Subject: Small solar toy rover for our customer's science range

Hello,

We supply finished toys to a large toy manufacturer, which sells them under its own label. They want a small solar-powered toy rover for children of six and up, delivered put together. We need 100,000 a year. They reopen the price every year, so this is a cheap product: cost comes first, and handwork on our line counts as much as material.

It should look like a planetary rover, with pretend cameras, a turret and a dish on top. The turret must turn all the way round by hand, and the dish must tip at least 40 degrees from upright. One finger should move either with less than 1 N, and both must stay where they are put, whichever way up the toy is held.

In full sun it should drive straight ahead at 0.05 to 0.15 m/s on dry tables and smooth floors, and climb a 10 degree slope. The solar supply is set at 1.5 V and 0.14 W, the rating used across their range. There must be no battery. It should also pick up a few paper clips, 2 g in all, as part of the play.

It has to fit their standard carton insert, 135 x 110 x 70 mm inside, and weigh less than 80 g.

Children will lean on it and shove it along. Please allow for 40 N pressed down on any outer edge of the body, and for 10 N pushed along through the wheels while the drive is engaged. The toy must meet EN 71-1. Anything magnetic must stay below a flux index of 50 kG²mm², and a child must not be able to get it out.

Materials, processes and suppliers are your choice.

Regards,
Purchasing

## Design

**What sunlight has to do**

The supply gives 1.5 V and 0.14 W, about 90 mA. At the 80 g limit, a 10 degree slope pulls back with 0.08 x 9.81 x sin 10° = 0.14 N. The drive must beat that and still run at 0.05 to 0.15 m/s. The 10 N shove is the hard case for the gears: on a tyre of 12 mm radius it puts 120 mN m into the driven axle, some thirty times what the motor gives there.

The module has three cells in series, 38.4 x 7.1 mm each. That is 818 mm², or 0.82 W of full sun, so 17 per cent efficiency gives the 0.14 W. One module of 43.4 x 26.8 mm on a tail needs one pair of leads. Splitting it over two side wings would need two modules and more soldering, so the wings carry only blue stickers.

**Four small stages, not three or five**

I choose a brushed motor wound for 1.5 V, which takes 60 mA at 7,000 rpm and 0.08 mN m. Each spur stage has 10 and 30 teeth, a ratio of 3.

- Three stages (27:1) run at 0.33 m/s, and at 60 per cent efficiency pull 0.08 x 27 x 0.6 / 12 = 0.11 N. That is too fast, and at this torque too weak for the slope.
- Five stages (243:1) run at 0.036 m/s, which is too slow.
- Four stages (81:1) turn the axle at 86 rpm, so the rover runs at 0.11 m/s. The pull is 0.08 x 81 x 0.6 / 12 = 0.32 N.

The rear axle is driven, because the module on the tail puts more of the weight there.

**Gears that survive a shove**

There is no slip clutch; it would cost pieces and adjustment. The teeth must therefore carry the shove. At the output gear's pitch radius of 6 mm, 120 mN m is 20 N. With module 0.4, a face of 3.2 mm and a form factor of 0.30, the stress is 20 / (3.2 x 0.4 x 0.30) = 52 MPa. Acetal bears about 65. A 2 mm face would see 83 MPa and fail.

The load falls by three at each stage, so the other wheels need only 2 mm. Three identical compound gears, stepped 2.8 mm along their axes, share one mould. They spin on 1.5 mm steel pins between blind holes. The worst pin sees at most 27 N over 6.3 mm: 27 x 6.3 / 4 / 0.33 = 129 MPa, which is easy for steel.

The gears could run straight in the hull, but their cross holes would need long side cores, and the centres would depend on them. A separate two-part ABS gearbox puts the pin holes and the axle's bore on the core of each half. It drops into the hull complete, and guide ribs then keep it shut.

**Running gear under the wings**

The axles are 2 mm steel wire, cut and knurled; the driven one also has a headed collar and a 2.4 mm seat for its gear. They run in plain bores of 2.15 mm. If all 40 N lands on one wheel, the middle of its tyre is about 5.1 mm outside the bearing, so the axle sees 40 x 5.1 / 0.785 = 260 MPa. Drawn wire bears that.

Moulded ABS wheels press on the knurls, and TPE tyres stretch over them. The tyres run 2.5 mm below the wings. The keel is 2.8 mm above the table. At the crest of a 10 degree slope, half the 45 mm wheelbase needs 22.5 x tan 5° = 2.0 mm, so it passes.

**A top shell without hinges**

Deck, tail and wings are one ABS moulding. Hinged wings would look livelier, but 40 N on a wing's edge acts 19.6 mm outside the deck. A hinge in an edge 4.5 mm deep would face 40 x 19.6 / 4.5 = 174 N, and each would add pieces. Instead, each wing has a deep rim and three ribs, and two spars run forward from the tail under the deck. I estimate 35 MPa if the whole root of a wing shares the load, close enough to the strength of ABS to need a test. A press on one corner loads fewer ribs, and is still to be worked out.

Four straps on the shell snap over ramps on the hull. Two tongues close the slots above the driven axle, so the shell also holds the drive down. There are no screws.

**A turret that misses the dish**

The turret's axis is 23.4 mm behind the dish's pivot, and its crossbar sweeps a radius of 14.7 mm. The upright dish reaches to within 11.5 mm of that axis, so the two overlap in plan. With a mast 16 mm high, the bar's underside is at z 53.5 and the upright rim at 47.9. A 10 mm mast would put the bar at 47.5, into the rim. As the dish tips, its rear edge rises but also moves away; about 1 mm remains at the closest.

Both joints hold by sprung plastic, without separate springs. The mast's split peg rubs in its bore and holds about 3 mN m, which a finger at the bar's end overcomes with 0.2 N. The dish's support pinches it with about 4 mN m, or 0.3 N at the rim. The dish tips 48 degrees between two stops.

**A magnet that has to stay inside**

A neodymium disc would lift more, but could easily pass the flux limit. A ferrite disc of 10 x 3 mm has a flux index of about 25 by estimate. It lies in a pocket in the hull's floor under an ultrasonically welded cover. The front axle passes 0.8 mm above that cover, whose spigot is 2 mm long, so even with a broken weld it cannot lift straight out. Whether it could tip out past the axle needs a test; the hull and the snapped-on shell would still enclose the magnet.

**How it is made and goes together**

At 100,000 a year, moulds pay for themselves and handwork does not. The shells and accessories are ABS, with most walls 1.2 to 1.4 mm thick and drafted. The turret's cap is polypropylene, because its lip must stretch. Stickers and foam tape are die-cut. Motor, module, plug, magnet and pins are bought.

The magnet is welded in first. The gearbox is built on its own and lowered into the hull, and its two leads are laid into open slots from above. The front axle is pushed through. The deck is fitted with head, turret base, dish support, stickers and module, then snapped on. The plug goes up into the module's socket under the tail, where 4.4 mm of it stays out as a grip. Wheels, mast, cap and dish follow.

**Verdict against the brief**

- Carton: met, 120.4 x 95.2 x 62.5 mm in 135 x 110 x 70.
- Mass: met by estimate, 60 g, or a tenth more.
- Speed: not shown yet. The 0.11 m/s is at the motor's rated load; on the level it runs lighter and faster, and about 9,700 rpm would reach the limit of 0.15 m/s. Its speed at light load must be measured; straight running is to be tested.
- Slope: the pull is enough, 0.32 N against 0.14; tyre grip is to be tested.
- Supply and no battery: met, 1.5 V and 0.14 W.
- Turret and dish: travel met, full turn and 48 degrees where 40 are asked, though the bar passes the dish by only about 1 mm. Finger force and hold are calculated, to be tested.
- 10 N shove: to be tested. The output teeth bear it at 52 MPa, but the small teeth that drive them and the pressed joints carry it too.
- 40 N on an edge: to be tested.
- Paper clips, 2 g: to be tested. The magnet's face is 4 mm above the table, so this is a weak spot; if the clips stay down, the 1.2 mm floor under it must be thinner or the disc larger.
- Flux index: about 25, to be measured. Magnet out of a child's reach: to be tested. The rest of EN 71-1 is to be tested.
- Cost: not costed. Prices for moulds and bought pieces, and the minutes of handwork, are needed before release.

I accept three trade-offs. Shade stops the rover, since nothing stores energy. Harder shoves reach the teeth, since nothing slips. The low keel keeps it on smooth ground.

design.py (build123d, millimetres) builds the pieces and their assembly, and ends with product, the parts list, where each made piece names the folder of its shop programs. Its other words: bodies: what moves as one, the first standing still; joins: how the copies of a body hold; joints: a tree, each at 0 in the pose drawn; holds_by: the pair that keeps a setting, or hand, or load; stops: copies that meet at the end of a range; couples: gears, screws, belts and cables; rolls: how it runs on the floor; cables: drawn only; order: each copy with the way it comes from, and how far; show: about six seconds of the product at work; along: threaded on before the wire is fixed; yearly: how many are made in a year; spec: the ratings, loads, sizes and flows of such a product; drives: what moves each axis; tools: tool points with their payload. Part 1 of 2:

FILE: design.py
"""Solar toy rover: a cell on the tail feeds a motor that drives the rear axle through four spur stages.

The bumper and the dish are at the front (-y), the tail is at +y. Deck, tail and wings are one moulding. Turret and dish are set by hand.
"""

import math
from functools import cache

from build123d import *


# Mouldings in general
WALL = 1.4  # deck and what stands on it
THIN_WALL = 1.2  # chassis, gearbox and wheels
RIB = 1.0
DRAFT = 1
RIB_DRAFT = 0.5
LEAD_IN = 0.3
EDGE_R = 0.5
PLAY = 0.2  # between mouldings that move past each other
GROOVE_W, GROOVE_DEPTH, FLANK = 0.7, 0.35, 35  # the circuit lines, and the slope of their sides
FIT = 0.15  # of small running fits, and behind each catch
TIGHT = 0.09  # crush of the motor's ribs, and of the lugs in the cap
PEG_D, PEG_BORE, PEG_L, PEG_CRUSH = 4.0, 1.8, 5.0, 0.1  # hollow pegs of head, turret base and dish support, tight in six-sided sockets

# Levels over the floor
KEEL_Z = 2.8
AXLE_Z = 12.0
SEAM_Z = 26.5
DECK_Z = 31.0
PANEL_Z = 33.0
FLOOR_Z = KEEL_Z + THIN_WALL
LIP_Z = DECK_Z - WALL

# Deck: the right half of each outline, from the tail to the nose
DECK_HALF_W, DECK_TAIL_Y, DECK_BEVEL = 28.0, 20.4, 1.0
DECK_OUTLINE = [(DECK_HALF_W, 26.0), (DECK_HALF_W, -49.3), (23.9, -54.0)]
PANEL_OUTLINE = [(20.2, DECK_TAIL_Y), (20.2, 16.0), (24.0, 16.0), (24.0, -44.4), (18.1, -51.4)]
PANEL_CORNER_R = 1.0
DECK_LINES = [
    [(13.6, 6.0), (13.6, 2.9), (8.9, -0.4), (5.4, -0.4), (5.4, -7.5)],
    [(9.9, 6.0), (9.9, 2.9), (1.6, 2.9), (1.6, 6.0)],
    [(14.0, -6.3), (18.3, -6.3)],
    [(14.0, -9.8), (19.4, -9.8), (19.4, -18.7), (24.5, -27.2)],
    [(14.0, -12.4), (16.1, -12.4), (16.1, -24.2), (18.4, -26.4), (18.4, -30.7)],
    [(10.9, -32.9), (10.9, -39.4), (9.6, -40.6), (9.6, -52.0)],
    [(11.0, -37.2), (24.5, -37.2)],
    [(5.5, -26.5), (5.5, -42.0)],
    [(5.4, -30.5), (3.4, -30.5), (2.2, -29.2), (-1.0, -29.2)],
]
DECK_RINGS = [((18.4, -32.0), 2.9), ((10.9, -31.0), 4.2)]  # centre, outside diameter
DECK_OVAL_AT, DECK_OVAL = (20.1, -6.3), (4.0, 2.8)
DECK_DASH, DECK_DASH_W = [(20.1, -42.0), (18.1, -44.2)], 1.0
SOCKET_D = 6.6  # bosses round the peg holes
SNAP_Y = (17.0, -28.0)
SNAP_Z, SNAP_H, SNAP_W, SNAP_BARB = 21.0, 2.5, 4.0, 0.55  # catch face, ramp height, width, depth of catch
STRAP_W, STRAP_END_Z = 8.0, 19.0
TONGUE_W = 6.0  # closes the slot over the rear axle
DOWEL_AT, DOWEL_D, DOWEL_L, DOWEL_SEAT_D = (19.0, -44.0), 2.5, 6.5, 2.75  # locate the deck on the chassis
HOLD_DOWN_Y, HOLD_DOWN_D = -24.0, 4.4  # post that keeps the gearbox down

# Tail of the deck
TAIL_OUTLINE = [(8.9, 58.5), (11.4, 59.5), (19.5, 59.5), (27.1, 55.5)]
TAIL_LINES = [
    [(23.1, 58.4), (23.1, 50.7), (22.7, 50.1), (22.7, 47.6), (23.1, 47.0), (23.1, 33.7)],
    [(24.7, 46.1), (24.7, 41.7), (25.5, 40.8), (25.5, 34.8), (23.2, 34.8)],
    [(28.6, 33.7), (25.5, 32.7), (25.5, 25.4)],
    [(19.6, 32.0), (23.3, 29.1), (23.3, 25.4)],
    [(18.0, 60.4), (18.0, 57.3), (11.3, 57.3), (11.3, 55.4)],
    [(15.1, 60.4), (15.1, 57.4)],
    [(12.3, 60.4), (12.3, 57.4)],
]
TAIL_DOT_AT, TAIL_DOT_D = (24.7, 46.1), 1.8
TROUGH, TROUGH_Y = (43.4, 3.5), 24.2
TROUGH_DEPTH = 1.8
VENT, VENT_AT = (13.6, 2.1), (12.9, 23.6)  # two openings in the trough's floor
TRAY_DEPTH = 3.0
SPAR_END_Y = 8.0  # the tray's side walls run on under the deck and carry the tail
SOCKET_WINDOW = (9.0, 6.0)

# Wings of the deck: the right one
WING_ROOT_X, WING_NOTCH_X, WING_NOTCH_Y, WING_END_Y = DECK_HALF_W - THIN_WALL, 29.5, (15.3, -43.2), (18.6, -47.8)
WING_OUTLINE = [
    (WING_ROOT_X, WING_NOTCH_Y[0]), (WING_NOTCH_X, WING_NOTCH_Y[0]), (WING_NOTCH_X, WING_END_Y[0]), (41.0, WING_END_Y[0]), (47.6, 12.0),
    (47.6, -35.2), (36.4, WING_END_Y[1]), (WING_NOTCH_X, WING_END_Y[1]), (WING_NOTCH_X, WING_NOTCH_Y[1]), (WING_ROOT_X, WING_NOTCH_Y[1]),
]  # fmt: skip
WING_RIM_W, WING_RECESS_X = 2.0, 27.8
STICKER_Z = DECK_Z - 0.5  # floor of the recess
WING_RIB_Y = (0.0, -14.0, -28.0)
STICKER_T = 0.2
STICKER_OUTLINE = [(28.1, 13.0), (31.8, 13.0), (31.8, 16.3), (40.0, 16.3), (45.3, 11.0), (45.3, -34.3), (35.3, -45.5), (31.8, -45.5), (31.8, -40.9), (28.1, -40.9)]

# Chassis
HULL_HALF_W, STERN_Y = 26.5, 33.0  # the tail lies on the stern
HULL_OUTLINE = [(HULL_HALF_W, STERN_Y), (HULL_HALF_W, -48.7), (23.2, -52.5)]
KEEL_Y, KEEL_HALF_W, KEEL_SLOPE, KEEL_R = (-47.0, 17.0), 22.0, 50, 2.0  # the flat bottom and the slopes that rise from it
LEAD_CLIP_AT, LEAD_CLIP_Z = (21.5, -1.0), 21.0  # slotted rib that keeps the leads off the axle
LEAD_SLOT, LEAD_FUNNEL = (1.25, 2.8), 1.0  # in that rib and in the stern: open at the top, it grips the two leads side by side
BUMPER_OUTLINE, BUMPER_H = [(23.0, -50.0), (23.0, -55.0), (20.4, -57.9)], 4.0
NOSE_BLOCK, NOSE_BLOCK_Y, NOSE_BLOCK_H, NOSE_CORNER_R = (18.4, 4.2), -56.3, 2.4, 1.2
NOSE_CROWN, NOSE_CROWN_Y, NOSE_CROWN_Z = (16.2, 1.7), -55.15, 30.5
LAMP_PLATE, LAMP_PLATE_H = [(6.0, -57.6), (6.0, -58.5), (4.8, -59.2)], 2.0
LAMP_X, LAMP_D, LAMP_TIP_Y = 2.5, 3.6, -60.9
AXLE_BOSS_D, AXLE_BOSS_X = 5.2, 28.3
AXLE_SLOT_TOP_W = 3.4
POST_D, POST_TOP_Z, POST_SEAT_L = 4.8, 29.0, 5.0
GUIDE_RIB, GUIDE_RIB_Y, GUIDE_RIB_H = (1.1, 16.0), -6.0, 2.6  # each side of the gearbox
MOTOR_STOP_Z = 10.5  # rib behind the motor

MAGNET_D, MAGNET_H, MAGNET_Y = 10.0, 3.0, -40.5
MAGNET_POCKET_D, MAGNET_RING_D = 10.3, 12.7
MAGNET_COVER_T, MAGNET_SPIGOT_H, WELD_RIDGE_H = 1.2, 2.0, 0.3
MAGNET_RING_H = MAGNET_H + MAGNET_SPIGOT_H

# Solar module of three cells, about its centre
MODULE, MODULE_T, MODULE_CORNER, MODULE_Y = (43.4, 26.8), 2.5, 3.5, 42.8
CELLS, CELL_LINES, CELL_W, CELL_GAP, CELL_SKIN = 3, 5, 38.4, 0.4, 0.2
GRID_PITCH, GRID_LINE_W, BUS_PITCH = 1.5, 0.25, 1.3
CELL_PITCH = CELL_LINES * GRID_PITCH
PAD, PAD_T = (38.0, 22.0), 1.0  # foam tape
PAD_NOTCH_W, PAD_NOTCH_Y = 10.0, 7.5
JACK, JACK_Y, JACK_MOUTH = (7.4, 3.4, 5.0), 3.5, (4.4, 2.4, 3.6)  # upright two-pole wire-to-board socket, 1.25 pitch
PLUG, PLUG_KEY, POLE_PITCH, PIN_W = (4.3, 2.3, 8.0), (1.2, 0.3), 1.25, 0.4
POLE_X = (POLE_PITCH / 2, -POLE_PITCH / 2)
LEAD_D, LEAD_LOOP_Z = 0.7, 16.0  # 30 AWG; the loop under the tail lets the plug be drawn

# Camera head, about the middle of its foot
HEAD, HEAD_H, HEAD_Y, HEAD_PEG_X = (33.9, 13.0), 7.0, 10.8, 5.0
LENS_X, LENS_RING_D, LENS_BARREL_D, LENS_BARREL_H = 10.3, 8.6, 7.2, 0.7
LENS_D, LENS_H, LENS_NUB_D, LENS_NUB_Y = 3.9, 1.9, 1.3, 2.3
RELIEF_H, RELIEF_FLANK = 0.6, 25
HEAD_RIB, HEAD_RIB_AT, HEAD_RIB_ANGLE = (3.1, 1.3), (14.8, 4.4), 35
PLAQUE, PLAQUE_CORNER_R, PLAQUE_BAR, PLAQUE_BAR_Y = (6.9, 10.8), 1.2, (3.4, 1.3), 2.8
PLAQUE_SHIELD, PLAQUE_SIDE, PLAQUE_FOOT = [(2.2, 4.0), (2.2, 0.6), (0, -1.3)], [(2.3, -1.1), (2.3, -3.4), (1.0, -2.3)], [(0, -3.2), (1.1, -4.5), (-1.1, -4.5)]
EAR, EAR_AT, EAR_H = (2.3, 4.0), (19.8, -3.9), 4.5
EAR_TIP, EAR_TIP_Y, EAR_ARM_Y, EAR_ARM_W, EAR_ARM_H = (1.5, 2.0), -1.7, -4.5, 1.8, 1.5

# Turret, about its axis
TURRET_Y, TURRET_ANGLE = -17.1, 10
BASE, BASE_WALL_H, BASE_TOP, BASE_H = (30.7, 22.4), 5.0, (26.4, 19.2), 7.0
BASE_PEG_AT = (10.3, -5.8)  # and the opposite corner
BASE_NOTCH, BASE_NOTCH_DEPTH = (17.4, 14.6), 0.5
COLLAR_D, COLLAR_H, WELL_D, WELL_Z = 16.5, 1.5, 13.6, 4.5
JOURNAL_D, JOURNAL_L = 8.9, 5.0  # the mast's foot, under the well's floor
PIVOT_D, PIVOT_L, PIVOT_NOSE, PIVOT_SLIT, PIVOT_FLATS = 5.0, 7.6, 1.6, 1.9, 3.0  # the split peg and its bore
PIVOT_PAD_L, PIVOT_PRELOAD, BARB = 1.0, 0.15, 0.3  # a pad on each leg is drawn so far into the bore
PIVOT_MOUTH, PIVOT_HOLE_D = 1.0, 12.2  # lead-in of the bore, and the deck's hole round its boss
MAST_D, MAST_H, MAST_BORE = 9.4, 16.0, 6.1  # the crossbar passes over the dish at any tilt
YOKE, YOKE_H, YOKE_SEAT_D = (10.8, 5.3), 2.6, 11.0
CROSSBAR, CROSSBAR_H, CROSSBAR_Y = (25.2, 4.0), 2.0, 4.0
CROSSBAR_TIP, CROSSBAR_TIP_H = (27.1, 3.2), 1.3
CAP_D, CAP_H, CAP_RIBS, CAP_RIB_DEPTH = 12.7, 6.4, 40, 0.35
CAP_BORE, CAP_BORE_L, SPIGOT_L = 9.8, 4.4, 3.0
SPIGOT_D, SPIGOT_NECK_L, SPIGOT_LUG_W = 8.9, 1.4, 3.0
CAP_LIP_D, CAP_KEY_DEPTH = 9.32, 1.0  # the cap's lip goes oval to snap over the spigot's two lugs, and a rib keys it
CAP_STEPS, CAP_DOME_D = [(9.7, 0.4), (7.3, 0.8)], 4.4  # diameter and depth of each recess

# Dish: z along its beam, from the pivot
DISH_Y, DISH_Z, DISH_TILT = -40.5, 42.5, 48
DISH_D, DISH_RIM_W, DISH_RIM_Z, DISH_EDGE_Z, DISH_BACK_Z = 23.8, 1.8, 5.4, 4.4, 3.0
DISH_DISC_D, DISH_DISC_H = 12.7, 0.3
FEED_D, FEED_H, FEED_HOLE_D, STRUT_R, STRUT_W = 2.8, 1.0, 1.0, 5.4, 1.3
EYE_R, EYE_W, EYE_RAMP = 2.9, 3.4, (0.7, 1.1)  # closed eye on the dish's back; width and height of each ramp
STUB_D, STUB_GRIP, STUB_POINT = 2.4, 0.65, 0.1  # each of the support's stub pins reaches so far into the eye
STUB_COLLAR_D, CHEEK_PRELOAD = 3.6, 0.1  # the collar round each stub is drawn so far into the eye's side
PLINTH_OUTLINE, PLINTH_H = [(3.9, 4.5), (6.4, 0.2), (6.4, -4.6), (2.6, -10.3)], 2.0  # y from the pivot
CHEEK_X, CHEEK_T, CHEEK_TAIL, CHEEK_CORNER_R = 1.9, 1.6, 3.8, 0.8  # from the middle to its inner face, thickness, reach behind the pivot, corner
CHEEK_TOE = 4.0
REST, REST_ANGLE = (4.0, 2.0), 15  # the tilted dish lies on it, where its back has curved up by that angle
SUPPORT_PEG_AT = (4.3, -2.0)

# Wheels and axles
REAR_Y, FRONT_Y = 7.0, -38.0
AXLE_D, AXLE_L, AXLE_BORE, AXLE_POINT = 2.0, 67.0, 2.15, 0.25
GEAR_SEAT_D, GEAR_SEAT_CONE, AXLE_COLLAR = 2.4, 0.4, (3.4, 0.8)  # headed on the drive axle, for the output gear
HUB_BORE, OUTPUT_BORE = 1.97, 2.35  # pressed on knurls; the gear passes the wheels' knurls freely
HUB_X, HUB_D, HUB_L = 28.5, 4.6, 6.6
HUB_BORE_L = AXLE_L / 2 - HUB_X  # the axle bottoms in it, which sets the end float
TRACK, WHEEL_W, RIM_D, FLANGE_D, FLANGE_T = 65.0, 7.0, 21.0, 22.4, 0.9
RIM_START = (TRACK - WHEEL_W) / 2 - HUB_X
WEB_Z, SPOKES, SPOKE_W, WINDOW_R = 4.6, 6, 2.0, (3.8, 8.2)
TYRE_D, TYRE_STRETCH, TREAD_GROOVES, TREAD_GROOVE = 24.0, 0.5, 24, (0.5, 1.0)

# Gear train: x from the rear axle toward the motor, z along the axles from the gearbox's joint
GEAR_MODULE, PRESSURE_ANGLE, PINION_TEETH, WHEEL_TEETH, SHIFT, STAGES = 0.4, 20, 10, 30, 0.3, 4
CENTRES, TOOTH_THINNING = GEAR_MODULE * (PINION_TEETH + WHEEL_TEETH) / 2 + 0.05, 0.03  # the spread and the wheels' thinner teeth give 0.07 of backlash
RATIO = (WHEEL_TEETH / PINION_TEETH) ** STAGES
ROOT_FILLET = 0.3 * GEAR_MODULE
PINION_ADDENDUM, WHEEL_ADDENDUM, DEDENDUM = 1.05, 1.1, 1.3  # modules: the contact ratio is 1.4, and 1.1 with all play taken up
GEAR_FACE, GEAR_L, GEAR_STEP, GEAR_BORE, GEAR_FLOAT = 2.0, 6.0, 2.8, 1.58, 0.15
WEB_D, THRUST_D, GATE_WELL = 8.5, 3.8, 0.6  # each wheel's back is sunk inside its rim, so that the gate's stub stays under its face
OUTPUT_FACE = 3.2  # a shove of 10 N at the tyres gives 52 MPa in these teeth, where acetal bears 65
OUTPUT_WELL, OUTPUT_HUB_D, OUTPUT_L = 1.0, 4.8, 4.6
PINION_L, PINION_BORE = 3.0, 0.97
PIN_D, PIN_L, PIN_SEAT_D, PIN_BOSS_D = 1.5, 10.0, 1.55, 3.1  # ISO 2338, shut in between two blind holes
GEAR_SEATS = [(n * CENTRES, (2 - n) * GEAR_STEP - GEAR_L / 2) for n in (3, 2, 1)]  # x and back face of gears 1, 2, 3
OUTPUT_Z = GEAR_SEATS[-1][1] + GEAR_L - OUTPUT_FACE
BOX_X, BOX_R, BOX_CENTRES, BOX_HALF_W = -6.0, AXLE_Z - FLOOR_Z, 31.0, 9.2
GEAR_SEAT_Z = (OUTPUT_Z + OUTPUT_WELL - BOX_X, OUTPUT_Z + OUTPUT_L - BOX_X)  # along the drive axle, from its middle
BOX_EAR_X, BOX_EAR_D, BOX_EAR_L = (-BOX_R - 0.9, BOX_CENTRES + BOX_R + 0.9), 4.2, 4.0
BOX_PEG_D, BOX_PEG_L, BOX_PEG_CRUSH, BOX_BEARING_D, BOX_BEARING_L = 2.0, 2.8, 0.06, 4.6, 2.0
CUP_L, CUP_PLAY, PINION_HOLE_D = 8.0, 0.2, 5.6

# Motor of the M20 size: z from its front face
MOTOR_AT = STAGES * CENTRES
MOTOR_Y = REAR_Y - MOTOR_AT
MOTOR_D, MOTOR_FLATS, MOTOR_L, MOTOR_CAP_L, MOTOR_SKIN = 10.0, 8.0, 15.0, 2.0, 0.5
MOTOR_NOSE_D, MOTOR_NOSE_L, SHAFT_D, SHAFT_L, SHAFT_PLAY = 4.0, 0.7, 1.0, 6.0, 0.06
KNURL_D, KNURL_RIDGES, KNURL_Z = 1.06, 8, (3.4, 5.7)
PINION_Z = SHAFT_L - PINION_L - BOX_HALF_W  # pressed on until flush with the shaft's end
ARMATURE_D, ARMATURE_L, ARMATURE_Z, COMMUTATOR_D, COMMUTATOR_L = 6.0, 8.0, -6.0, 2.0, 2.6
TAG, TAG_X = (0.3, 1.4, 2.0), 3.2
MOTOR_BACK_X = BOX_X + BOX_HALF_W + MOTOR_L
MOTOR_RPM, MOTOR_TORQUE, MOTOR_STALL, EFFICIENCY = 7000, 0.00008, 0.00014, 0.6  # N m; the stall torque is what the module's 95 mA give

UP = (Align.CENTER, Align.CENTER, Align.MIN)
DOWN = (Align.CENTER, Align.CENTER, Align.MAX)
SIDES = (1, -1)


def tan(degrees):
    return math.tan(math.radians(degrees))


def polar(radius, degrees):
    return radius * math.cos(math.radians(degrees)), radius * math.sin(math.radians(degrees))


def symmetric(half):
    """A whole outline from its right half."""
    return anticlockwise([*half, *((-x, y) for x, y in reversed(half) if x)])


def anticlockwise(points):
    """The same outline, run so that its face looks up."""
    area = sum(x0 * y1 - x1 * y0 for (x0, y0), (x1, y1) in zip(points, [*points[1:], points[0]]))
    return points if area > 0 else points[::-1]


def plan(points, z=0.0, inset=0.0, corner=0.0):
    """A level outline at height z."""
    with BuildSketch(Plane.XY.offset(z)) as outline:
        Polygon(*anticlockwise(points), align=None)
        if inset:
            offset(amount=-inset, kind=Kind.INTERSECTION)
        if corner:
            fillet(outline.vertices(), corner)
    return outline.sketch


def patch(size, at=(0, 0), z=0.0, corner=0.0):
    """A level rectangle at height z."""
    return plan([(at[0] + i * size[0] / 2, at[1] + j * size[1] / 2) for i, j in ((1, 1), (-1, 1), (-1, -1), (1, -1))], z, corner=corner)


def profile(points, plane):
    """An outline on an upright plane."""
    with BuildSketch(plane) as outline:
        Polygon(*anticlockwise(points), align=None)
    return outline.sketch


def drafted(outline, height, angle=DRAFT, mode=Mode.ADD):
    """Extrudes a level outline up or down, narrowing by the draft angle; a negative angle widens it."""
    with BuildPart() as block:
        extrude(outline, amount=height)
        walls = [face for face in block.faces() if abs(face.normal_at().Z) < 0.5]
        draft(walls, Plane(origin=outline.face().center(), z_dir=(0, 0, height)), angle)
    add(block.part, mode=mode)
    return block.part


def stroke(points, z, width=GROOVE_W):
    """A level line of even width, with round ends."""
    with BuildSketch(Plane.XY.offset(z)) as line:
        for start, end in zip(map(Vector, points), map(Vector, points[1:])):
            with Locations((start + end) / 2):
                SlotCenterToCenter((end - start).length, width, rotation=math.degrees(math.atan2(end.Y - start.Y, end.X - start.X)))
    return line.sketch


def slot(size, at, z, angle=0.0):
    """A level oblong with round ends, or a circle if it is as wide as long."""
    with BuildSketch(Plane.XY.offset(z)) as oblong:
        with Locations(at):
            if size[0] > size[1]:
                SlotOverall(*size, rotation=angle)
            else:
                Circle(size[0] / 2)
    return oblong.sketch


def post(tip_d, foot_z, tip_z, angle=RIB_DRAFT, mode=Mode.ADD):
    """A round boss or cored hole that narrows from its foot to its tip, at each current location."""
    height = abs(tip_z - foot_z)
    radii = (tip_d / 2 + height * tan(angle), tip_d / 2)
    with Locations((0, 0, min(foot_z, tip_z))):
        Cone(*(radii if tip_z > foot_z else radii[::-1]), height, align=UP, mode=mode)


def pin(d, foot_z, tip_z, point=LEAD_IN, angle=30):
    """A straight peg with a lead-in at its tip, at each current location."""
    neck_z = tip_z - math.copysign(point, tip_z - foot_z)
    with Locations((0, 0, min(foot_z, neck_z))):
        Cylinder(d / 2, abs(neck_z - foot_z), align=UP)
    post(d - 2 * point * tan(angle), neck_z, tip_z, angle)


def seat(d, mouth_z, floor_z, mouth=LEAD_IN):
    """A straight hole with a lead-in at its mouth, at each current location."""
    with Locations((0, 0, min(mouth_z, floor_z))):
        Cylinder(d / 2, abs(floor_z - mouth_z), align=UP, mode=Mode.SUBTRACT)
    post(d, mouth_z, mouth_z + math.copysign(mouth, floor_z - mouth_z), angle=30, mode=Mode.SUBTRACT)


def drafted_pin(d, foot_z, tip_z, point=LEAD_IN):
    """A longer peg, of that diameter at its foot, with draft and a lead-in at its tip, at each current location."""
    neck_z = tip_z - math.copysign(point, tip_z - foot_z)
    neck_d = d - 2 * abs(neck_z - foot_z) * tan(RIB_DRAFT)
    post(neck_d, foot_z, neck_z)
    post(neck_d - 2 * point * tan(30), neck_z, tip_z, 30)


def peg_socket(peg_d, crush, mouth_z, floor_z, angle=0.0):
    """A six-sided hole whose flats crush a little against a round peg of the same draft, at each current location."""
    with BuildPart() as hole:
        with BuildSketch(Plane.XY.offset(mouth_z)):
            RegularPolygon((peg_d - crush) / 2, 6, major_radius=False)
        extrude(amount=floor_z - mouth_z, taper=angle)
        post(peg_d - PLAY, mouth_z, mouth_z + math.copysign(0.5, floor_z - mouth_z), angle=40)
    add(hole.part, mode=Mode.SUBTRACT)


def split_peg(half_section, flats, slit):
    """A turned peg that hangs from z = 0, with two flats and a slit that leaves a leg toward +x and one toward -x."""
    tip_z, reach = min(z for _, z in half_section), 4 * max(r for r, _ in half_section)
    with BuildPart() as peg:
        revolve(profile([(0, 0), *half_section, (0, tip_z)], Plane.XZ), axis=Axis.Z)
        drafted(patch((reach, flats)), tip_z, RIB_DRAFT, Mode.INTERSECT)
        drafted(patch((slit, reach), z=tip_z), -tip_z, RIB_DRAFT, Mode.SUBTRACT)
    return peg.part


def accessory_peg(ceiling_z=0.0):
    """A hollow peg for the deck, at each current location; in a hollow accessory it hangs from the ceiling."""
    drafted_pin(PEG_D, 0, -PEG_L, point=EDGE_R)
    if ceiling_z:
        post(PEG_D, ceiling_z, 0)
    post(PEG_BORE, -PEG_L, ceiling_z, mode=Mode.SUBTRACT)


# ---------------------------------------------------------------- chassis


@cache
def hull(inset=0.0):
    """The boat-shaped body of the chassis; with an inset, the room inside it."""
    keel_z, toe, run = KEEL_Z + inset, inset * tan(KEEL_SLOPE / 2), SEAM_Z / tan(KEEL_SLOPE)
    front_y, rear_y, keel_x, top_z = KEEL_Y[0] + toe, KEEL_Y[1] - toe, KEEL_HALF_W - toe, keel_z + SEAM_Z
    with BuildPart() as body:
        drafted(plan(symmetric(HULL_OUTLINE), SEAM_Z, inset), keel_z - SEAM_Z)
        extrude(profile([(front_y - run, top_z), (front_y, keel_z), (rear_y, keel_z), (rear_y + run, top_z)], Plane.YZ), amount=DECK_HALF_W, both=True, mode=Mode.INTERSECT)
        extrude(profile(symmetric([(keel_x + run, top_z), (keel_x, keel_z)]), Plane.XZ), amount=-LAMP_TIP_Y, both=True, mode=Mode.INTERSECT)
        fillet([edge for edge in body.edges() if edge.bounding_box().max.Z < SEAM_Z - 1], KEEL_R - inset)
    return body.part


@cache
def nose_pocket():
    """Cores the nose block from below."""
    with BuildPart() as pocket:
        size = (NOSE_BLOCK[0] - 2 * THIN_WALL, NOSE_BLOCK[1] - 2 * THIN_WALL)
        drafted(patch(size, (0, NOSE_BLOCK_Y), SEAM_Z - BUMPER_H), BUMPER_H + NOSE_BLOCK_H - LEAD_IN)
    return pocket.part


@cache
def bumper():
    """The ledge at the nose, with its block and two lamps."""
    with BuildPart() as ledge:
        drafted(plan(symmetric(BUMPER_OUTLINE), SEAM_Z), -BUMPER_H)
        room = [(BUMPER_OUTLINE[0][0], 0), *BUMPER_OUTLINE[1:]]
        drafted(plan(symmetric(room), SEAM_Z - THIN_WALL, THIN_WALL), -BUMPER_H, -DRAFT, mode=Mode.SUBTRACT)
        block = patch(NOSE_BLOCK, (0, NOSE_BLOCK_Y), SEAM_Z, NOSE_CORNER_R)
        drafted(block, -BUMPER_H)
        shoulder = drafted(block, NOSE_BLOCK_H).faces().sort_by(Axis.Z)[-1]
        loft([shoulder, patch(NOSE_CROWN, (0, NOSE_CROWN_Y), NOSE_CROWN_Z, EDGE_R)], ruled=True)
        for way in SIDES:
            drafted(plan(symmetric(LAMP_PLATE), SEAM_Z), way * LAMP_PLATE_H)
        with BuildPart(mode=Mode.PRIVATE) as lamp:
            Cylinder(LAMP_D / 2, LAMP_PLATE[0][1] - LAMP_TIP_Y, align=UP)
            fillet(lamp.edges().sort_by(Axis.Z)[-1], LAMP_D / 3)
        with Locations(*(Location((side * LAMP_X, LAMP_PLATE[0][1], SEAM_Z), (90, 0, 0)) for side in SIDES)):
            add(lamp.part)
        add(nose_pocket(), mode=Mode.SUBTRACT)
    return ledge.part


@cache
def chassis_side():
    """All that stands on the right wall of the chassis; the left wall has its mirror image"""
    wall_x, catch_x = HULL_HALF_W - 0.7, DECK_HALF_W - WALL + SNAP_BARB + 0.1
    with BuildPart() as side:
        # ramps that the deck's straps snap over
        for y in SNAP_Y:
            ramp = [(wall_x, SNAP_Z), (catch_x, SNAP_Z), (catch_x, SNAP_Z + 0.5), (HULL_HALF_W - 0.1, SNAP_Z + SNAP_H), (wall_x, SNAP_Z + SNAP_H)]
            extrude(profile(ramp, Plane.XZ.offset(-y)), amount=SNAP_W / 2, both=True)
        # axle bosses: the wheel hubs run against them, and the deck completes the rear one
        with Locations(Plane.YZ), Locations((REAR_Y, AXLE_Z), (FRONT_Y, AXLE_Z)):
            post(AXLE_BOSS_D, wall_x, AXLE_BOSS_X, angle=DRAFT)
        with Locations((AXLE_BOSS_X, REAR_Y, AXLE_Z)):
            Box(2 * AXLE_BOSS_D, 2 * AXLE_BOSS_D, AXLE_BOSS_D, align=UP, mode=Mode.SUBTRACT)
    return side.part


def lead_slot(at, top_z):
    """Cuts a slot with a funnel mouth down into a cross wall, so that the leads are laid in from above."""
    half_w, depth = LEAD_SLOT[0] / 2, LEAD_SLOT[1]
    section = symmetric([(half_w + LEAD_FUNNEL, 0), (half_w + depth * tan(RIB_DRAFT), -LEAD_FUNNEL), (half_w, -depth)])
    extrude(profile(section, Plane((*at, top_z), x_dir=(1, 0, 0), z_dir=(0, -1, 0))), amount=THIN_WALL, both=True, mode=Mode.SUBTRACT)


@cache
def make_chassis():
    inner_x = HULL_HALF_W - 0.8
    dowels = [(side * DOWEL_AT[0], DOWEL_AT[1]) for side in SIDES]
    with BuildPart() as fittings:
        # magnet pocket
        with Locations((0, MAGNET_Y)):
            post(MAGNET_RING_D, FLOOR_Z, FLOOR_Z + MAGNET_RING_H, angle=DRAFT)
            post(MAGNET_POCKET_D - 0.1, FLOOR_Z + MAGNET_RING_H, FLOOR_Z, angle=DRAFT, mode=Mode.SUBTRACT)
        with Locations(*dowels):
            post(POST_D, KEEL_Z + 0.5, SEAM_Z)
        # guides for the gearbox, the stop behind the motor and the clip for the leads
        for side in SIDES:
            drafted(patch(GUIDE_RIB, (BOX_X + side * (BOX_HALF_W + 0.1 + GUIDE_RIB[0] / 2), GUIDE_RIB_Y), FLOOR_Z), GUIDE_RIB_H)
        for start_x, y, top_z in ((MOTOR_BACK_X + FIT, MOTOR_Y, MOTOR_STOP_Z), (LEAD_CLIP_AT[0] - 3.0, LEAD_CLIP_AT[1], LEAD_CLIP_Z)):
            drafted(patch((inner_x - start_x, RIB + 2 * (top_z - FLOOR_Z) * tan(RIB_DRAFT)), ((inner_x + start_x) / 2, y), FLOOR_Z), top_z - FLOOR_Z, RIB_DRAFT)
        add(hull(THIN_WALL / 2), mode=Mode.INTERSECT)
    with BuildPart() as chassis:
        add(hull())
        add(bumper())
        add(hull(THIN_WALL), mode=Mode.SUBTRACT)
        # lip inside the deck's skirt
        with BuildPart():
            drafted(plan(symmetric([(HULL_HALF_W, DECK_TAIL_Y), *HULL_OUTLINE[1:]]), SEAM_Z), LIP_Z - SEAM_Z)
            drafted(plan(symmetric(HULL_OUTLINE), SEAM_Z, THIN_WALL), LIP_Z - SEAM_Z, -DRAFT, Mode.SUBTRACT)
        add(fittings.part)
        add(chassis_side())
        mirror(chassis_side(), Plane.YZ)
        with Locations(*dowels):
            post(POST_D - 2 * (POST_TOP_Z - SEAM_Z) * tan(RIB_DRAFT), SEAM_Z, POST_TOP_Z)
            seat(DOWEL_SEAT_D, POST_TOP_Z, POST_TOP_Z - POST_SEAT_L)
            post(DOWEL_SEAT_D, KEEL_Z, POST_TOP_Z - POST_SEAT_L, mode=Mode.SUBTRACT)
        # a bore for the front axle, a slot for the rear one
        with BuildSketch(Plane.YZ):
            with Locations((FRONT_Y, AXLE_Z), (REAR_Y, AXLE_Z)):
                Circle(AXLE_BORE / 2)
            with Locations((REAR_Y, AXLE_Z)):
                Polygon(*symmetric([(AXLE_SLOT_TOP_W / 2, LIP_Z - AXLE_Z), (AXLE_BORE / 2, 0)]), align=None)
        extrude(amount=AXLE_BOSS_X, both=True, mode=Mode.SUBTRACT)
        for side in SIDES:
            with Locations(Plane.YZ), Locations((FRONT_Y, AXLE_Z)):
                post(AXLE_BORE, side * AXLE_BOSS_X, side * (AXLE_BOSS_X - LEAD_IN), angle=30, mode=Mode.SUBTRACT)
        lead_slot(LEAD_CLIP_AT, LEAD_CLIP_Z)
        lead_slot((0, STERN_Y - THIN_WALL / 2), SEAM_Z)
    return chassis.part


@cache
def make_magnet_cover():
    """Its spigot comes down on the magnet, and is too long to lift out under the front axle"""
    ridge_r, spigot_d = (MAGNET_RING_D + MAGNET_POCKET_D) / 4, MAGNET_POCKET_D - FIT
    with BuildPart() as cover:
        post(MAGNET_RING_D - 0.1, 0, MAGNET_COVER_T, angle=3)
        pin(spigot_d, 0, -MAGNET_SPIGOT_H)
        post(spigot_d - 2 * THIN_WALL, -MAGNET_SPIGOT_H, 0, angle=DRAFT, mode=Mode.SUBTRACT)
        # energy director for the ultrasonic weld, drawn into the ring that it melts into
        revolve(profile([(ridge_r - WELD_RIDGE_H, 0), (ridge_r, -WELD_RIDGE_H), (ridge_r + WELD_RIDGE_H, 0)], Plane.XZ), axis=Axis.Z)
    return cover.part


# ---------------------------------------------------------------- deck


def module_outline(centre_y=0.0):
    half_w, half_l = MODULE[0] / 2, MODULE[1] / 2
    half = [(half_w - MODULE_CORNER, half_l), (half_w, half_l - MODULE_CORNER), (half_w, MODULE_CORNER - half_l), (half_w - MODULE_CORNER, -half_l)]
    return symmetric([(x, y + centre_y) for x, y in half])


@cache
def wing():
    """The right wing, solid, with the recess for its sticker."""
    recess = [(WING_RECESS_X - WING_RIM_W if x == WING_ROOT_X else x, y) for x, y in WING_OUTLINE]
    with BuildPart() as plate:
        drafted(plan(WING_OUTLINE, SEAM_Z), DECK_Z - SEAM_Z)
        fillet(plate.edges().group_by(Axis.Z)[-1].sort_by(Axis.X)[1:], EDGE_R)
        drafted(plan(recess, DECK_Z, WING_RIM_W), STICKER_Z - DECK_Z, 3, Mode.SUBTRACT)
    return plate.part


@cache
def wing_room():
    """The hollow under the right wing. Its rim and three ribs carry it, as deep as the deck's skirt"""
    depth = STICKER_Z - WALL - SEAM_Z
    with BuildPart() as room:
        drafted(plan(WING_OUTLINE, SEAM_Z, THIN_WALL), depth)
        for y in WING_RIB_Y:
            drafted(patch((2 * DECK_HALF_W, RIB), (DECK_HALF_W, y), SEAM_Z), depth, -RIB_DRAFT, Mode.SUBTRACT)
        fillet(room.edges().group_by(Axis.Z)[-1], LEAD_IN)
    return room.part


@cache
def deck_room():
    """The hollow under deck and tail, round the module's tray, the trough and the two spars"""
    depth, tray_x = LIP_Z - SEAM_Z, MODULE[0] / 2 + PLAY + THIN_WALL
    tray = [(x, y + (MODULE[1] if y > MODULE_Y else 0)) for x, y in module_outline(MODULE_Y)]
    with BuildPart() as room:
        drafted(plan(symmetric([*TAIL_OUTLINE, *DECK_OUTLINE]), SEAM_Z, WALL), depth)
        drafted(plan(symmetric(PANEL_OUTLINE), LIP_Z, WALL), PANEL_Z - DECK_Z)
        drafted(plan(tray, SEAM_Z, -PLAY - THIN_WALL), depth, -DRAFT, Mode.SUBTRACT)
        trough_z = DECK_Z - TROUGH_DEPTH - THIN_WALL
        drafted(patch((2 * tray_x - THIN_WALL, TROUGH[1] + 2 * RIB), (0, TROUGH_Y), trough_z), LIP_Z - trough_z, -DRAFT, Mode.SUBTRACT)
        for side in SIDES:
            spar_at = (side * (tray_x - THIN_WALL / 2), (MODULE_Y + SPAR_END_Y) / 2)
            drafted(patch((THIN_WALL, MODULE_Y - SPAR_END_Y), spar_at, SEAM_Z), PANEL_Z - SEAM_Z, -DRAFT, Mode.SUBTRACT)
        # closes the hull at the stern
        drafted(patch((2 * DECK_HALF_W, RIB), (0, STERN_Y + RIB / 2), SEAM_Z), depth, -RIB_DRAFT, Mode.SUBTRACT)
    return room.part


@cache
def deck_pattern():
    """The grooves in the right half of the raised panel and of the tail: circuit lines that end in rings and dots."""
    land = 2 * GROOVE_W - 2 * GROOVE_DEPTH * tan(FLANK)
    with BuildPart() as pattern:
        for size, centre in ((DECK_OVAL, DECK_OVAL_AT), *(((d, d), centre) for centre, d in DECK_RINGS)):
            drafted(slot(size, centre, PANEL_Z), -GROOVE_DEPTH, FLANK)
            drafted(slot([length - land for length in size], centre, PANEL_Z - GROOVE_DEPTH), GROOVE_DEPTH, FLANK, Mode.SUBTRACT)
        for line in DECK_LINES:
            drafted(stroke(line, PANEL_Z), -GROOVE_DEPTH, FLANK)
        drafted(stroke(DECK_DASH, PANEL_Z, DECK_DASH_W), -GROOVE_DEPTH, FLANK)
        for line in TAIL_LINES:
            drafted(stroke(line, DECK_Z), -GROOVE_DEPTH, FLANK)
        drafted(slot((TAIL_DOT_D, TAIL_DOT_D), TAIL_DOT_AT, DECK_Z), -GROOVE_DEPTH, FLANK)
    return pattern.part


def snap_window(y):
    """Section of the window in a strap, on the inner side of the right skirt."""
    half_w = SNAP_W / 2 + PLAY
    top_z = SNAP_Z + SNAP_H + LEAD_IN
    return profile([(y - half_w, SNAP_Z - FIT), (y + half_w, SNAP_Z - FIT), (y + half_w, top_z), (y - half_w, top_z)], Plane.YZ.offset(DECK_HALF_W - WALL))


@cache
def deck_side():
    """All that hangs from the right skirt of the deck; the left skirt has its mirror image."""
    skirt_x = DECK_HALF_W - WALL / 2
    with BuildPart() as side:
        # straps that snap over the chassis' ramps
        for y in SNAP_Y:
            drafted(patch((WALL, STRAP_W), (skirt_x, y), SEAM_Z), STRAP_END_Z - SEAM_Z, RIB_DRAFT)
            chamfer(side.edges(Select.LAST).group_by(Axis.Z)[0].sort_by(Axis.X)[0], 0.5)
            extrude(snap_window(y), amount=WALL, mode=Mode.SUBTRACT)
        # tongue that forms the upper half of the rear axle's bearing
        drafted(patch((WALL, TONGUE_W), (skirt_x, REAR_Y), SEAM_Z), AXLE_Z - SEAM_Z, RIB_DRAFT)
        with Locations(Plane.YZ.offset(skirt_x)), Locations((REAR_Y, AXLE_Z)):
            Cylinder(AXLE_BORE / 2, 2 * WALL, mode=Mode.SUBTRACT)
    return side.part


HEAD_PEGS = [(side * HEAD_PEG_X, 0) for side in SIDES]
BASE_PEGS = [(side * BASE_PEG_AT[0], side * BASE_PEG_AT[1]) for side in SIDES]
SUPPORT_PEGS = [(side * SUPPORT_PEG_AT[0], SUPPORT_PEG_AT[1]) for side in SIDES]
PEG_HOLES = [(x, centre_y + y) for pegs, centre_y in ((HEAD_PEGS, HEAD_Y), (BASE_PEGS, TURRET_Y), (SUPPORT_PEGS, DISH_Y)) for x, y in pegs]


@cache
def make_deck():
    """The whole top shell: deck, tail and both wings."""
    ceiling_z = PANEL_Z - WALL
    with BuildPart() as tail:
        drafted(plan(symmetric([*TAIL_OUTLINE, DECK_OUTLINE[0], (DECK_HALF_W, DECK_TAIL_Y)]), SEAM_Z), DECK_Z - SEAM_Z)
        fillet(tail.edges().group_by(Axis.Z)[-1].sort_by(Axis.Y)[1:], EDGE_R)
    with BuildPart() as deck:
        drafted(plan(symmetric([(DECK_HALF_W, TROUGH_Y), *DECK_OUTLINE[1:]]), SEAM_Z), DECK_Z - SEAM_Z)
        chamfer(deck.edges().group_by(Axis.Z)[-1].sort_by(Axis.Y)[:-1], DECK_BEVEL)
        add(tail.part)
        add(wing())
        mirror(wing(), Plane.YZ)
        drafted(plan(symmetric(PANEL_OUTLINE), DECK_Z, corner=PANEL_CORNER_R), PANEL_Z - DECK_Z, 3)
        fillet(deck.edges().group_by(Axis.Z)[-1], EDGE_R)
        for cut in (deck_pattern(), wing_room()):
            add(cut, mode=Mode.SUBTRACT)
            mirror(cut, Plane.YZ, mode=Mode.SUBTRACT)
        add(deck_room(), mode=Mode.SUBTRACT)
        # the trough with its vents, and the module's tray with a window for its socket
        drafted(patch(TROUGH, (0, TROUGH_Y), DECK_Z, EDGE_R), -TROUGH_DEPTH, mode=Mode.SUBTRACT)
        for side in SIDES:
            drafted(patch(VENT, (side * VENT_AT[0], VENT_AT[1]), DECK_Z - TROUGH_DEPTH), -THIN_WALL, mode=Mode.SUBTRACT)
        drafted(plan(module_outline(MODULE_Y), DECK_Z, -PLAY), -TRAY_DEPTH, mode=Mode.SUBTRACT)
        drafted(patch(SOCKET_WINDOW, (0, MODULE_Y + JACK_Y), DECK_Z - TRAY_DEPTH, 1.0), SEAM_Z - DECK_Z + TRAY_DEPTH, mode=Mode.SUBTRACT)
        add(deck_side())
        mirror(deck_side(), Plane.YZ)
        # sockets for the accessories, room for the turret's bearing, dowels, and the post over the gearbox
        with Locations(*PEG_HOLES):
            post(SOCKET_D, ceiling_z, PANEL_Z - PEG_L, angle=DRAFT)
            peg_socket(PEG_D, PEG_CRUSH, PANEL_Z, PANEL_Z - PEG_L, RIB_DRAFT)
        with Locations((0, TURRET_Y)):
            post(PIVOT_HOLE_D, PANEL_Z, ceiling_z, angle=DRAFT, mode=Mode.SUBTRACT)
        with Locations(*((side * DOWEL_AT[0], DOWEL_AT[1]) for side in SIDES)):
            post(DOWEL_D, ceiling_z, POST_TOP_Z - 1)
            pin(DOWEL_D, POST_TOP_Z - 1, ceiling_z - DOWEL_L)
        with Locations((BOX_X, HOLD_DOWN_Y)):
            post(HOLD_DOWN_D, ceiling_z, AXLE_Z + BOX_R + FIT)
            post(HOLD_DOWN_D - 2 * RIB - 0.2, AXLE_Z + BOX_R + FIT, ceiling_z, mode=Mode.SUBTRACT)
    return deck.part


# ---------------------------------------------------------------- solar module and stickers

PAD_OUTLINE = symmetric([(PAD_NOTCH_W / 2, PAD_NOTCH_Y), (PAD_NOTCH_W / 2, -PAD[1] / 2), (PAD[0] / 2, -PAD[1] / 2), (PAD[0] / 2, PAD[1] / 2)])
DIE_CORNER_R = 0.6  # of die-cut pieces


@cache
def make_foam_pad():
    with BuildPart() as pad:
        extrude(plan(PAD_OUTLINE, corner=DIE_CORNER_R), amount=PAD_T)
    return pad.part


def cell_faces():
    with BuildSketch(Plane.XY.offset(MODULE_T)) as cells:
        with GridLocations(0, CELL_PITCH, 1, CELLS):
            Rectangle(CELL_W, CELL_PITCH - CELL_GAP)
    return cells.sketch


def grid_lines():
    with BuildSketch(Plane.XY.offset(MODULE_T)) as grid:
        with GridLocations(BUS_PITCH, CELL_PITCH, 2, CELLS):
            Rectangle(GRID_LINE_W, CELL_PITCH - 2 * CELL_GAP)
        with GridLocations(0, GRID_PITCH, 1, CELLS * CELL_LINES):
            Rectangle(CELL_W - CELL_GAP, GRID_LINE_W)
    return grid.sketch


@cache
def make_solar_module():
    with BuildPart() as module:
        extrude(plan(module_outline()), amount=MODULE_T)
        fillet(module.edges().group_by(Axis.Z)[-1], EDGE_R)
        extrude(cell_faces(), amount=-CELL_SKIN, mode=Mode.SUBTRACT)
    return module.part


@cache
def make_solar_cells():
    with BuildPart() as cells:
        extrude(cell_faces(), amount=-CELL_SKIN)
        extrude(grid_lines(), amount=-CELL_SKIN / 2, mode=Mode.SUBTRACT)
    return cells.part


@cache
def make_solar_grid():
    with BuildPart() as grid:
        extrude(grid_lines(), amount=-CELL_SKIN / 2)
    return grid.part


@cache
def make_socket():
    """Upright socket on the module's back. Its origin is the middle of its mouth, which faces down."""
    with BuildPart() as socket:
        Box(*JACK, align=UP)
        Box(*JACK_MOUTH, align=UP, mode=Mode.SUBTRACT)
        Box(PLUG_KEY[0] + 0.1, JACK[1], JACK_MOUTH[2], align=(Align.CENTER, Align.MIN, Align.MIN), mode=Mode.SUBTRACT)
        add(make_socket_contacts(), mode=Mode.SUBTRACT)
    return socket.part


@cache
def make_socket_contacts():
    """Plus and minus: each pin runs up through the socket to its foot on the module's pad."""
    with BuildPart() as contacts:
        with Locations(*((x, 0, JACK[2]) for x in POLE_X)):
            Box(PIN_W, PIN_W, JACK[2] - 1.0, align=DOWN)
            Box(PIN_W, JACK[1] / 2 + PIN_W, PIN_W, align=(Align.CENTER, Align.MAX, Align.MAX))
    return contacts.part


@cache
def make_plug():
    """Keyed plug on the motor's leads. Its origin is the middle of its tip, which faces up; 4.4 of its length stay outside the socket as a grip."""
    with BuildPart() as plug:
        Box(*PLUG, align=DOWN)
        chamfer(plug.edges().group_by(Axis.Z)[-1], LEAD_IN)
        with Locations((0, 0, -LEAD_IN)):
            Box(PLUG_KEY[0], PLUG[1] / 2 + PLUG_KEY[1], PLUG[2] - LEAD_IN, align=(Align.CENTER, Align.MIN, Align.MAX))
        with Locations(*((x, 0, 0) for x in POLE_X)):
            Box(PIN_W, PIN_W, JACK_MOUTH[2], align=DOWN, mode=Mode.SUBTRACT)
    return plug.part


@cache
def make_right_sticker():
    with BuildPart() as sticker:
        extrude(plan(STICKER_OUTLINE, corner=DIE_CORNER_R), amount=STICKER_T)
    return sticker.part


@cache
def make_left_sticker():
    with BuildPart() as sticker:
        mirror(make_right_sticker(), Plane.YZ)
    return sticker.part


# ---------------------------------------------------------------- camera head


@cache
def make_camera_head():
    lenses = [(side * LENS_X, 0) for side in SIDES]
    with BuildPart() as lens:
        post(LENS_BARREL_D - 2 * (LENS_BARREL_H + GROOVE_DEPTH) * tan(20), -GROOVE_DEPTH, LENS_BARREL_H, angle=20)
        post(LENS_D, LENS_BARREL_H, LENS_H, angle=3)
        fillet(lens.edges().sort_by(Axis.Z)[-1], 0.9)
        with Locations((0, LENS_NUB_Y)):
            post(LENS_NUB_D, LENS_BARREL_H, LENS_BARREL_H + EDGE_R, angle=5)
    with BuildPart() as ear:
        for size, y, height in ((EAR, EAR_AT[1], EAR_H), (EAR_TIP, EAR_TIP_Y, EAR_H - EDGE_R)):
            with BuildPart() as block:
                drafted(patch(size, (EAR_AT[0], y)), height)
                fillet(block.edges().group_by(Axis.Z)[-1], size[0] / 3)
        wall_x = HEAD[0] / 2 - WALL / 2
        drafted(patch((EAR_AT[0] - wall_x, EAR_ARM_W), ((EAR_AT[0] + wall_x) / 2, EAR_ARM_Y)), EAR_ARM_H)
        drafted(patch((2 * EDGE_R + 0.2, EAR_ARM_W), (HEAD[0] / 2, EAR_ARM_Y)), EAR_H)
    with BuildPart() as head:
        drafted(patch(HEAD), HEAD_H)
        fillet(head.edges().group_by(Axis.Z)[-1], EDGE_R)
        with Locations(*lenses):
            post(LENS_RING_D - 2 * GROOVE_DEPTH * tan(FLANK), HEAD_H, HEAD_H - GROOVE_DEPTH, FLANK, Mode.SUBTRACT)
            with Locations((0, 0, HEAD_H)):
                add(lens.part)
        # the plaque between the lenses, and a rib toward each corner
        drafted(patch(PLAQUE, z=HEAD_H, corner=PLAQUE_CORNER_R), RELIEF_H, RELIEF_FLANK)
        for points in (symmetric(PLAQUE_SHIELD), PLAQUE_FOOT, PLAQUE_SIDE, [(-x, y) for x, y in PLAQUE_SIDE]):
            drafted(plan(points, HEAD_H + RELIEF_H), -RELIEF_H, RELIEF_FLANK, Mode.SUBTRACT)
        drafted(slot(PLAQUE_BAR, (0, PLAQUE_BAR_Y), HEAD_H), RELIEF_H, RELIEF_FLANK)
        for i in SIDES:
            for j in SIDES:
                drafted(slot(HEAD_RIB, (i * HEAD_RIB_AT[0], j * HEAD_RIB_AT[1]), HEAD_H, i * j * HEAD_RIB_ANGLE), RELIEF_H, RELIEF_FLANK)
        add(ear.part)
        mirror(ear.part, Plane.YZ)
        # hollow from below, a little deeper under the lenses
        drafted(patch([size - 2 * WALL for size in HEAD]), HEAD_H - WALL, mode=Mode.SUBTRACT)
        with Locations(*lenses):
            post(LENS_D - 1.0, HEAD_H - WALL, HEAD_H - 0.4, angle=30, mode=Mode.SUBTRACT)
        with Locations(*HEAD_PEGS):
            accessory_peg(HEAD_H - WALL)
    return head.part


# ---------------------------------------------------------------- turret


def base_body(inset=0.0):
    """The block with sloping shoulders and a shallow notch in each long side; with an inset, the room inside it."""
    edge_y = BASE[1] / 2 - inset
    with BuildPart() as block:
        drafted(patch([size - 2 * inset for size in BASE]), BASE_WALL_H - inset / 2)
        loft([block.faces().sort_by(Axis.Z)[-1], patch([size - inset for size in BASE_TOP], z=BASE_H - inset)], ruled=True)
        for side in SIDES:
            notch = [(BASE_NOTCH[0] / 2, edge_y + 1), (BASE_NOTCH[0] / 2, edge_y), (BASE_NOTCH[1] / 2, edge_y - BASE_NOTCH_DEPTH)]
            drafted(plan(symmetric([(x, side * y) for x, y in notch])), BASE_H, -DRAFT, Mode.SUBTRACT)
    return block.part


@cache
def make_turret_base():
    with BuildPart() as base:
        add(base_body())
        post(COLLAR_D, BASE_H, BASE_H + COLLAR_H, angle=DRAFT)
        fillet(base.edges().sort_by(Axis.Z)[-1], LEAD_IN)
        add(base_body(WALL), mode=Mode.SUBTRACT)
        # the well; under its floor, the seat of the mast's foot and the bore of its peg
        seat_z = WELL_Z - JOURNAL_L
        post(WELL_D + 2 * THIN_WALL, BASE_H - WALL, WELL_Z - WALL, angle=DRAFT)
        post(JOURNAL_D + 2 * WALL, WELL_Z - WALL, seat_z - WALL, angle=DRAFT)
        post(PIVOT_D + 2 * THIN_WALL, seat_z - WALL, seat_z - PIVOT_L + FIT, angle=DRAFT)
        post(WELL_D, BASE_H + COLLAR_H, WELL_Z, angle=DRAFT, mode=Mode.SUBTRACT)
        post(JOURNAL_D + FIT - 2 * JOURNAL_L * tan(RIB_DRAFT), WELL_Z, seat_z, mode=Mode.SUBTRACT)
        post(JOURNAL_D, WELL_Z, WELL_Z - EDGE_R, angle=30, mode=Mode.SUBTRACT)
        seat(PIVOT_D, seat_z, seat_z - PIVOT_L, mouth=PIVOT_MOUTH)
        with Locations(*BASE_PEGS):
            accessory_peg(BASE_H - WALL)
    return base.part

@cache
def make_turret_mast():
    """Its origin lies level with the well's floor."""
    seat_z, shank_r, pad_r = MAST_H + YOKE_H, (PIVOT_D - PLAY) / 2, PIVOT_D / 2 + PIVOT_PRELOAD
    pad_z, barb_r = PIVOT_PAD_L - PIVOT_L, pad_r + BARB
    with BuildPart() as mast:
        # split peg: the pads on its legs press on the bore with 2 N and hold 3 mN m, and the barbs keep it in
        leg = [(shank_r, 0), (shank_r, pad_z + EDGE_R), (pad_r, pad_z), (pad_r, -PIVOT_L), (barb_r, -PIVOT_L), (barb_r, -PIVOT_L - LEAD_IN), (shank_r - PLAY, -PIVOT_L - PIVOT_NOSE)]
        with Locations((0, 0, -JOURNAL_L)):
            add(split_peg(leg, PIVOT_FLATS, PIVOT_SLIT))
        drafted_pin(JOURNAL_D, 0, -JOURNAL_L)
        post(JOURNAL_D, MAST_H, 0, angle=math.degrees(math.atan((MAST_D - JOURNAL_D) / 2 / MAST_H)))
        # yoke and crossbar
        post(YOKE_SEAT_D - 0.2, MAST_H, seat_z, angle=DRAFT)
        for size, height in ((YOKE, YOKE_H), (CROSSBAR, CROSSBAR_H), (CROSSBAR_TIP, CROSSBAR_TIP_H)):
            with BuildPart() as bar:
                drafted(patch(size, (0, CROSSBAR_Y), MAST_H), height, 2)
                fillet(bar.edges().group_by(Axis.Z)[-1], LEAD_IN)
        # spigot for the cap, with two lugs for its lip and a notch for its rib
        pin(SPIGOT_D, seat_z, seat_z + SPIGOT_L)
        with BuildPart():
            pin(CAP_BORE + TIGHT, seat_z + SPIGOT_NECK_L, seat_z + SPIGOT_L, point=1.0, angle=25)
            Box(2 * CAP_BORE, SPIGOT_LUG_W, 4 * seat_z, mode=Mode.INTERSECT)
        drafted(patch((RIB + PLAY, 2 * CAP_BORE), z=seat_z + SPIGOT_L), -CAP_KEY_DEPTH - FIT, mode=Mode.SUBTRACT)
        post(MAST_BORE, seat_z + SPIGOT_L, WALL - JOURNAL_L, angle=DRAFT, mode=Mode.SUBTRACT)
    return mast.part


@cache
def make_turret_cap():
    def ribs(z):
        radius = CAP_D / 2 - z * tan(DRAFT)
        return plan([polar(radius - CAP_RIB_DEPTH * low, (rib + part) * 360 / CAP_RIBS) for rib in range(CAP_RIBS) for part, low in ((-0.15, 0), (0.15, 0), (0.5, 1))], z)

    floor_z = CAP_H - CAP_STEPS[-1][1]
    with BuildPart() as cap:
        loft([ribs(0), ribs(CAP_H)], ruled=True)
        for d, depth in CAP_STEPS:
            post(d - 0.3, CAP_H, CAP_H - depth, angle=20, mode=Mode.SUBTRACT)
        with BuildSketch(Plane.XZ):
            with BuildLine():
                RadiusArc((0, floor_z + EDGE_R), (CAP_DOME_D / 2, floor_z), (CAP_DOME_D**2 / 4 + EDGE_R**2) / (2 * EDGE_R))
                Polyline((CAP_DOME_D / 2, floor_z), (0, floor_z), (0, floor_z + EDGE_R))
            make_face()
        revolve(axis=Axis.Z)
        # the bore with its lip, and the rib across it
        bore_r, lip_r, catch_z = CAP_BORE / 2, CAP_LIP_D / 2, SPIGOT_NECK_L - FIT
        room = [(0, 0), (bore_r, 0), (lip_r, EDGE_R), (lip_r, catch_z), (bore_r, catch_z), (bore_r, SPIGOT_L), (bore_r - 0.1, CAP_BORE_L), (0, CAP_BORE_L)]
        revolve(profile(room, Plane.XZ), axis=Axis.Z, mode=Mode.SUBTRACT)
        drafted(patch((RIB + 0.05, SPIGOT_D), z=CAP_BORE_L), SPIGOT_L - CAP_KEY_DEPTH - CAP_BORE_L, RIB_DRAFT)
    return cap.part


# ---------------------------------------------------------------- dish


@cache
def dish_eye():
    """The closed eye on the dish's back. Its ramps spread the support's cheeks until their stub pins drop in"""
    half_w, ramp_z = EYE_W / 2, EYE_RAMP[1] - EYE_R
    front_view = [(half_w + DISH_BACK_Z * tan(RIB_DRAFT), DISH_BACK_Z), (half_w + ramp_z * tan(RIB_DRAFT), ramp_z), (half_w - EYE_RAMP[0], -EYE_R)]
    with BuildPart() as eye:
        with BuildSketch(Plane.YZ):
            Circle(EYE_R)
            Polygon(*symmetric([(EYE_R + DISH_BACK_Z * tan(DRAFT), DISH_BACK_Z), (EYE_R, 0)]), align=None)
            Circle((STUB_D + FIT) / 2, mode=Mode.SUBTRACT)
        extrude(amount=EYE_W, both=True)
        extrude(profile(symmetric(front_view), Plane.XZ), amount=2 * EYE_R, both=True, mode=Mode.INTERSECT)
    return eye.part


@cache
def make_dish():
    rim_r, bowl_r, disc_r = DISH_D / 2, DISH_D / 2 - DISH_RIM_W, DISH_DISC_D / 2
    floor_z = DISH_BACK_Z + THIN_WALL
    disc_z = floor_z + DISH_DISC_H
    with BuildPart() as dish:
        with BuildSketch(Plane.XZ) as section:
            with BuildLine():
                Polyline((disc_r + 0.2, floor_z), (disc_r, disc_z), (0, disc_z), (0, DISH_BACK_Z), (disc_r, DISH_BACK_Z))
                TangentArc((disc_r, DISH_BACK_Z), (rim_r, DISH_EDGE_Z), tangent=(1, 0))
                Polyline((rim_r, DISH_EDGE_Z), (rim_r - 0.05, DISH_RIM_Z), (bowl_r, DISH_RIM_Z))
                TangentArc((disc_r + 0.2, floor_z), (bowl_r, DISH_RIM_Z), tangent=(1, 0))
            make_face()
            fillet(section.vertices().group_by(Axis.Y)[-1], EDGE_R)
        revolve(axis=Axis.Z)
        # feed horn on three struts
        with BuildPart(mode=Mode.PRIVATE) as strut:
            extrude(profile([(0, disc_z), (STRUT_R, disc_z), (STRUT_R, disc_z + 0.4), (FEED_D / 2, disc_z + FEED_H - PLAY), (0, disc_z + FEED_H - PLAY)], Plane.XZ), amount=STRUT_W / 2, both=True)
        with PolarLocations(0, 3, start_angle=-90):
            add(strut.part)
        post(FEED_D, disc_z, disc_z + FEED_H, angle=3)
        post(FEED_HOLE_D, disc_z + FEED_H, disc_z, angle=3, mode=Mode.SUBTRACT)
        add(dish_eye())
    return dish.part


SUPPORT_H = DISH_Z - PANEL_Z  # of the pins


def support_window():
    """The opening under the pins, which lets a straight mould form them"""
    with BuildPart() as window:
        loft([patch((2 * CHEEK_X + 0.2, STUB_COLLAR_D + 0.5)), patch((2 * CHEEK_X, STUB_COLLAR_D), z=SUPPORT_H)], ruled=True)
    return window.part


def dish_rest():
    """Side view of the block that the tilted dish lies on, near its lower rim"""
    run, rise = (DISH_D - DISH_DISC_D) / 2, DISH_EDGE_Z - DISH_BACK_Z
    back_r = (run**2 + rise**2) / (2 * rise)
    on_dish = Vector(-DISH_DISC_D / 2, DISH_BACK_Z + back_r) + Vector(polar(back_r, -90 - REST_ANGLE))
    y, z, _ = on_dish.rotate(Axis.Z, DISH_TILT) + Vector(0, SUPPORT_H)
    half_l, lean = REST[1] / 2, z * tan(DRAFT)
    step = half_l * tan(DISH_TILT - REST_ANGLE)
    return profile([(y - half_l - lean, 0), (y + half_l + lean, 0), (y + half_l, z + step), (y - half_l, z - step)], Plane.YZ)
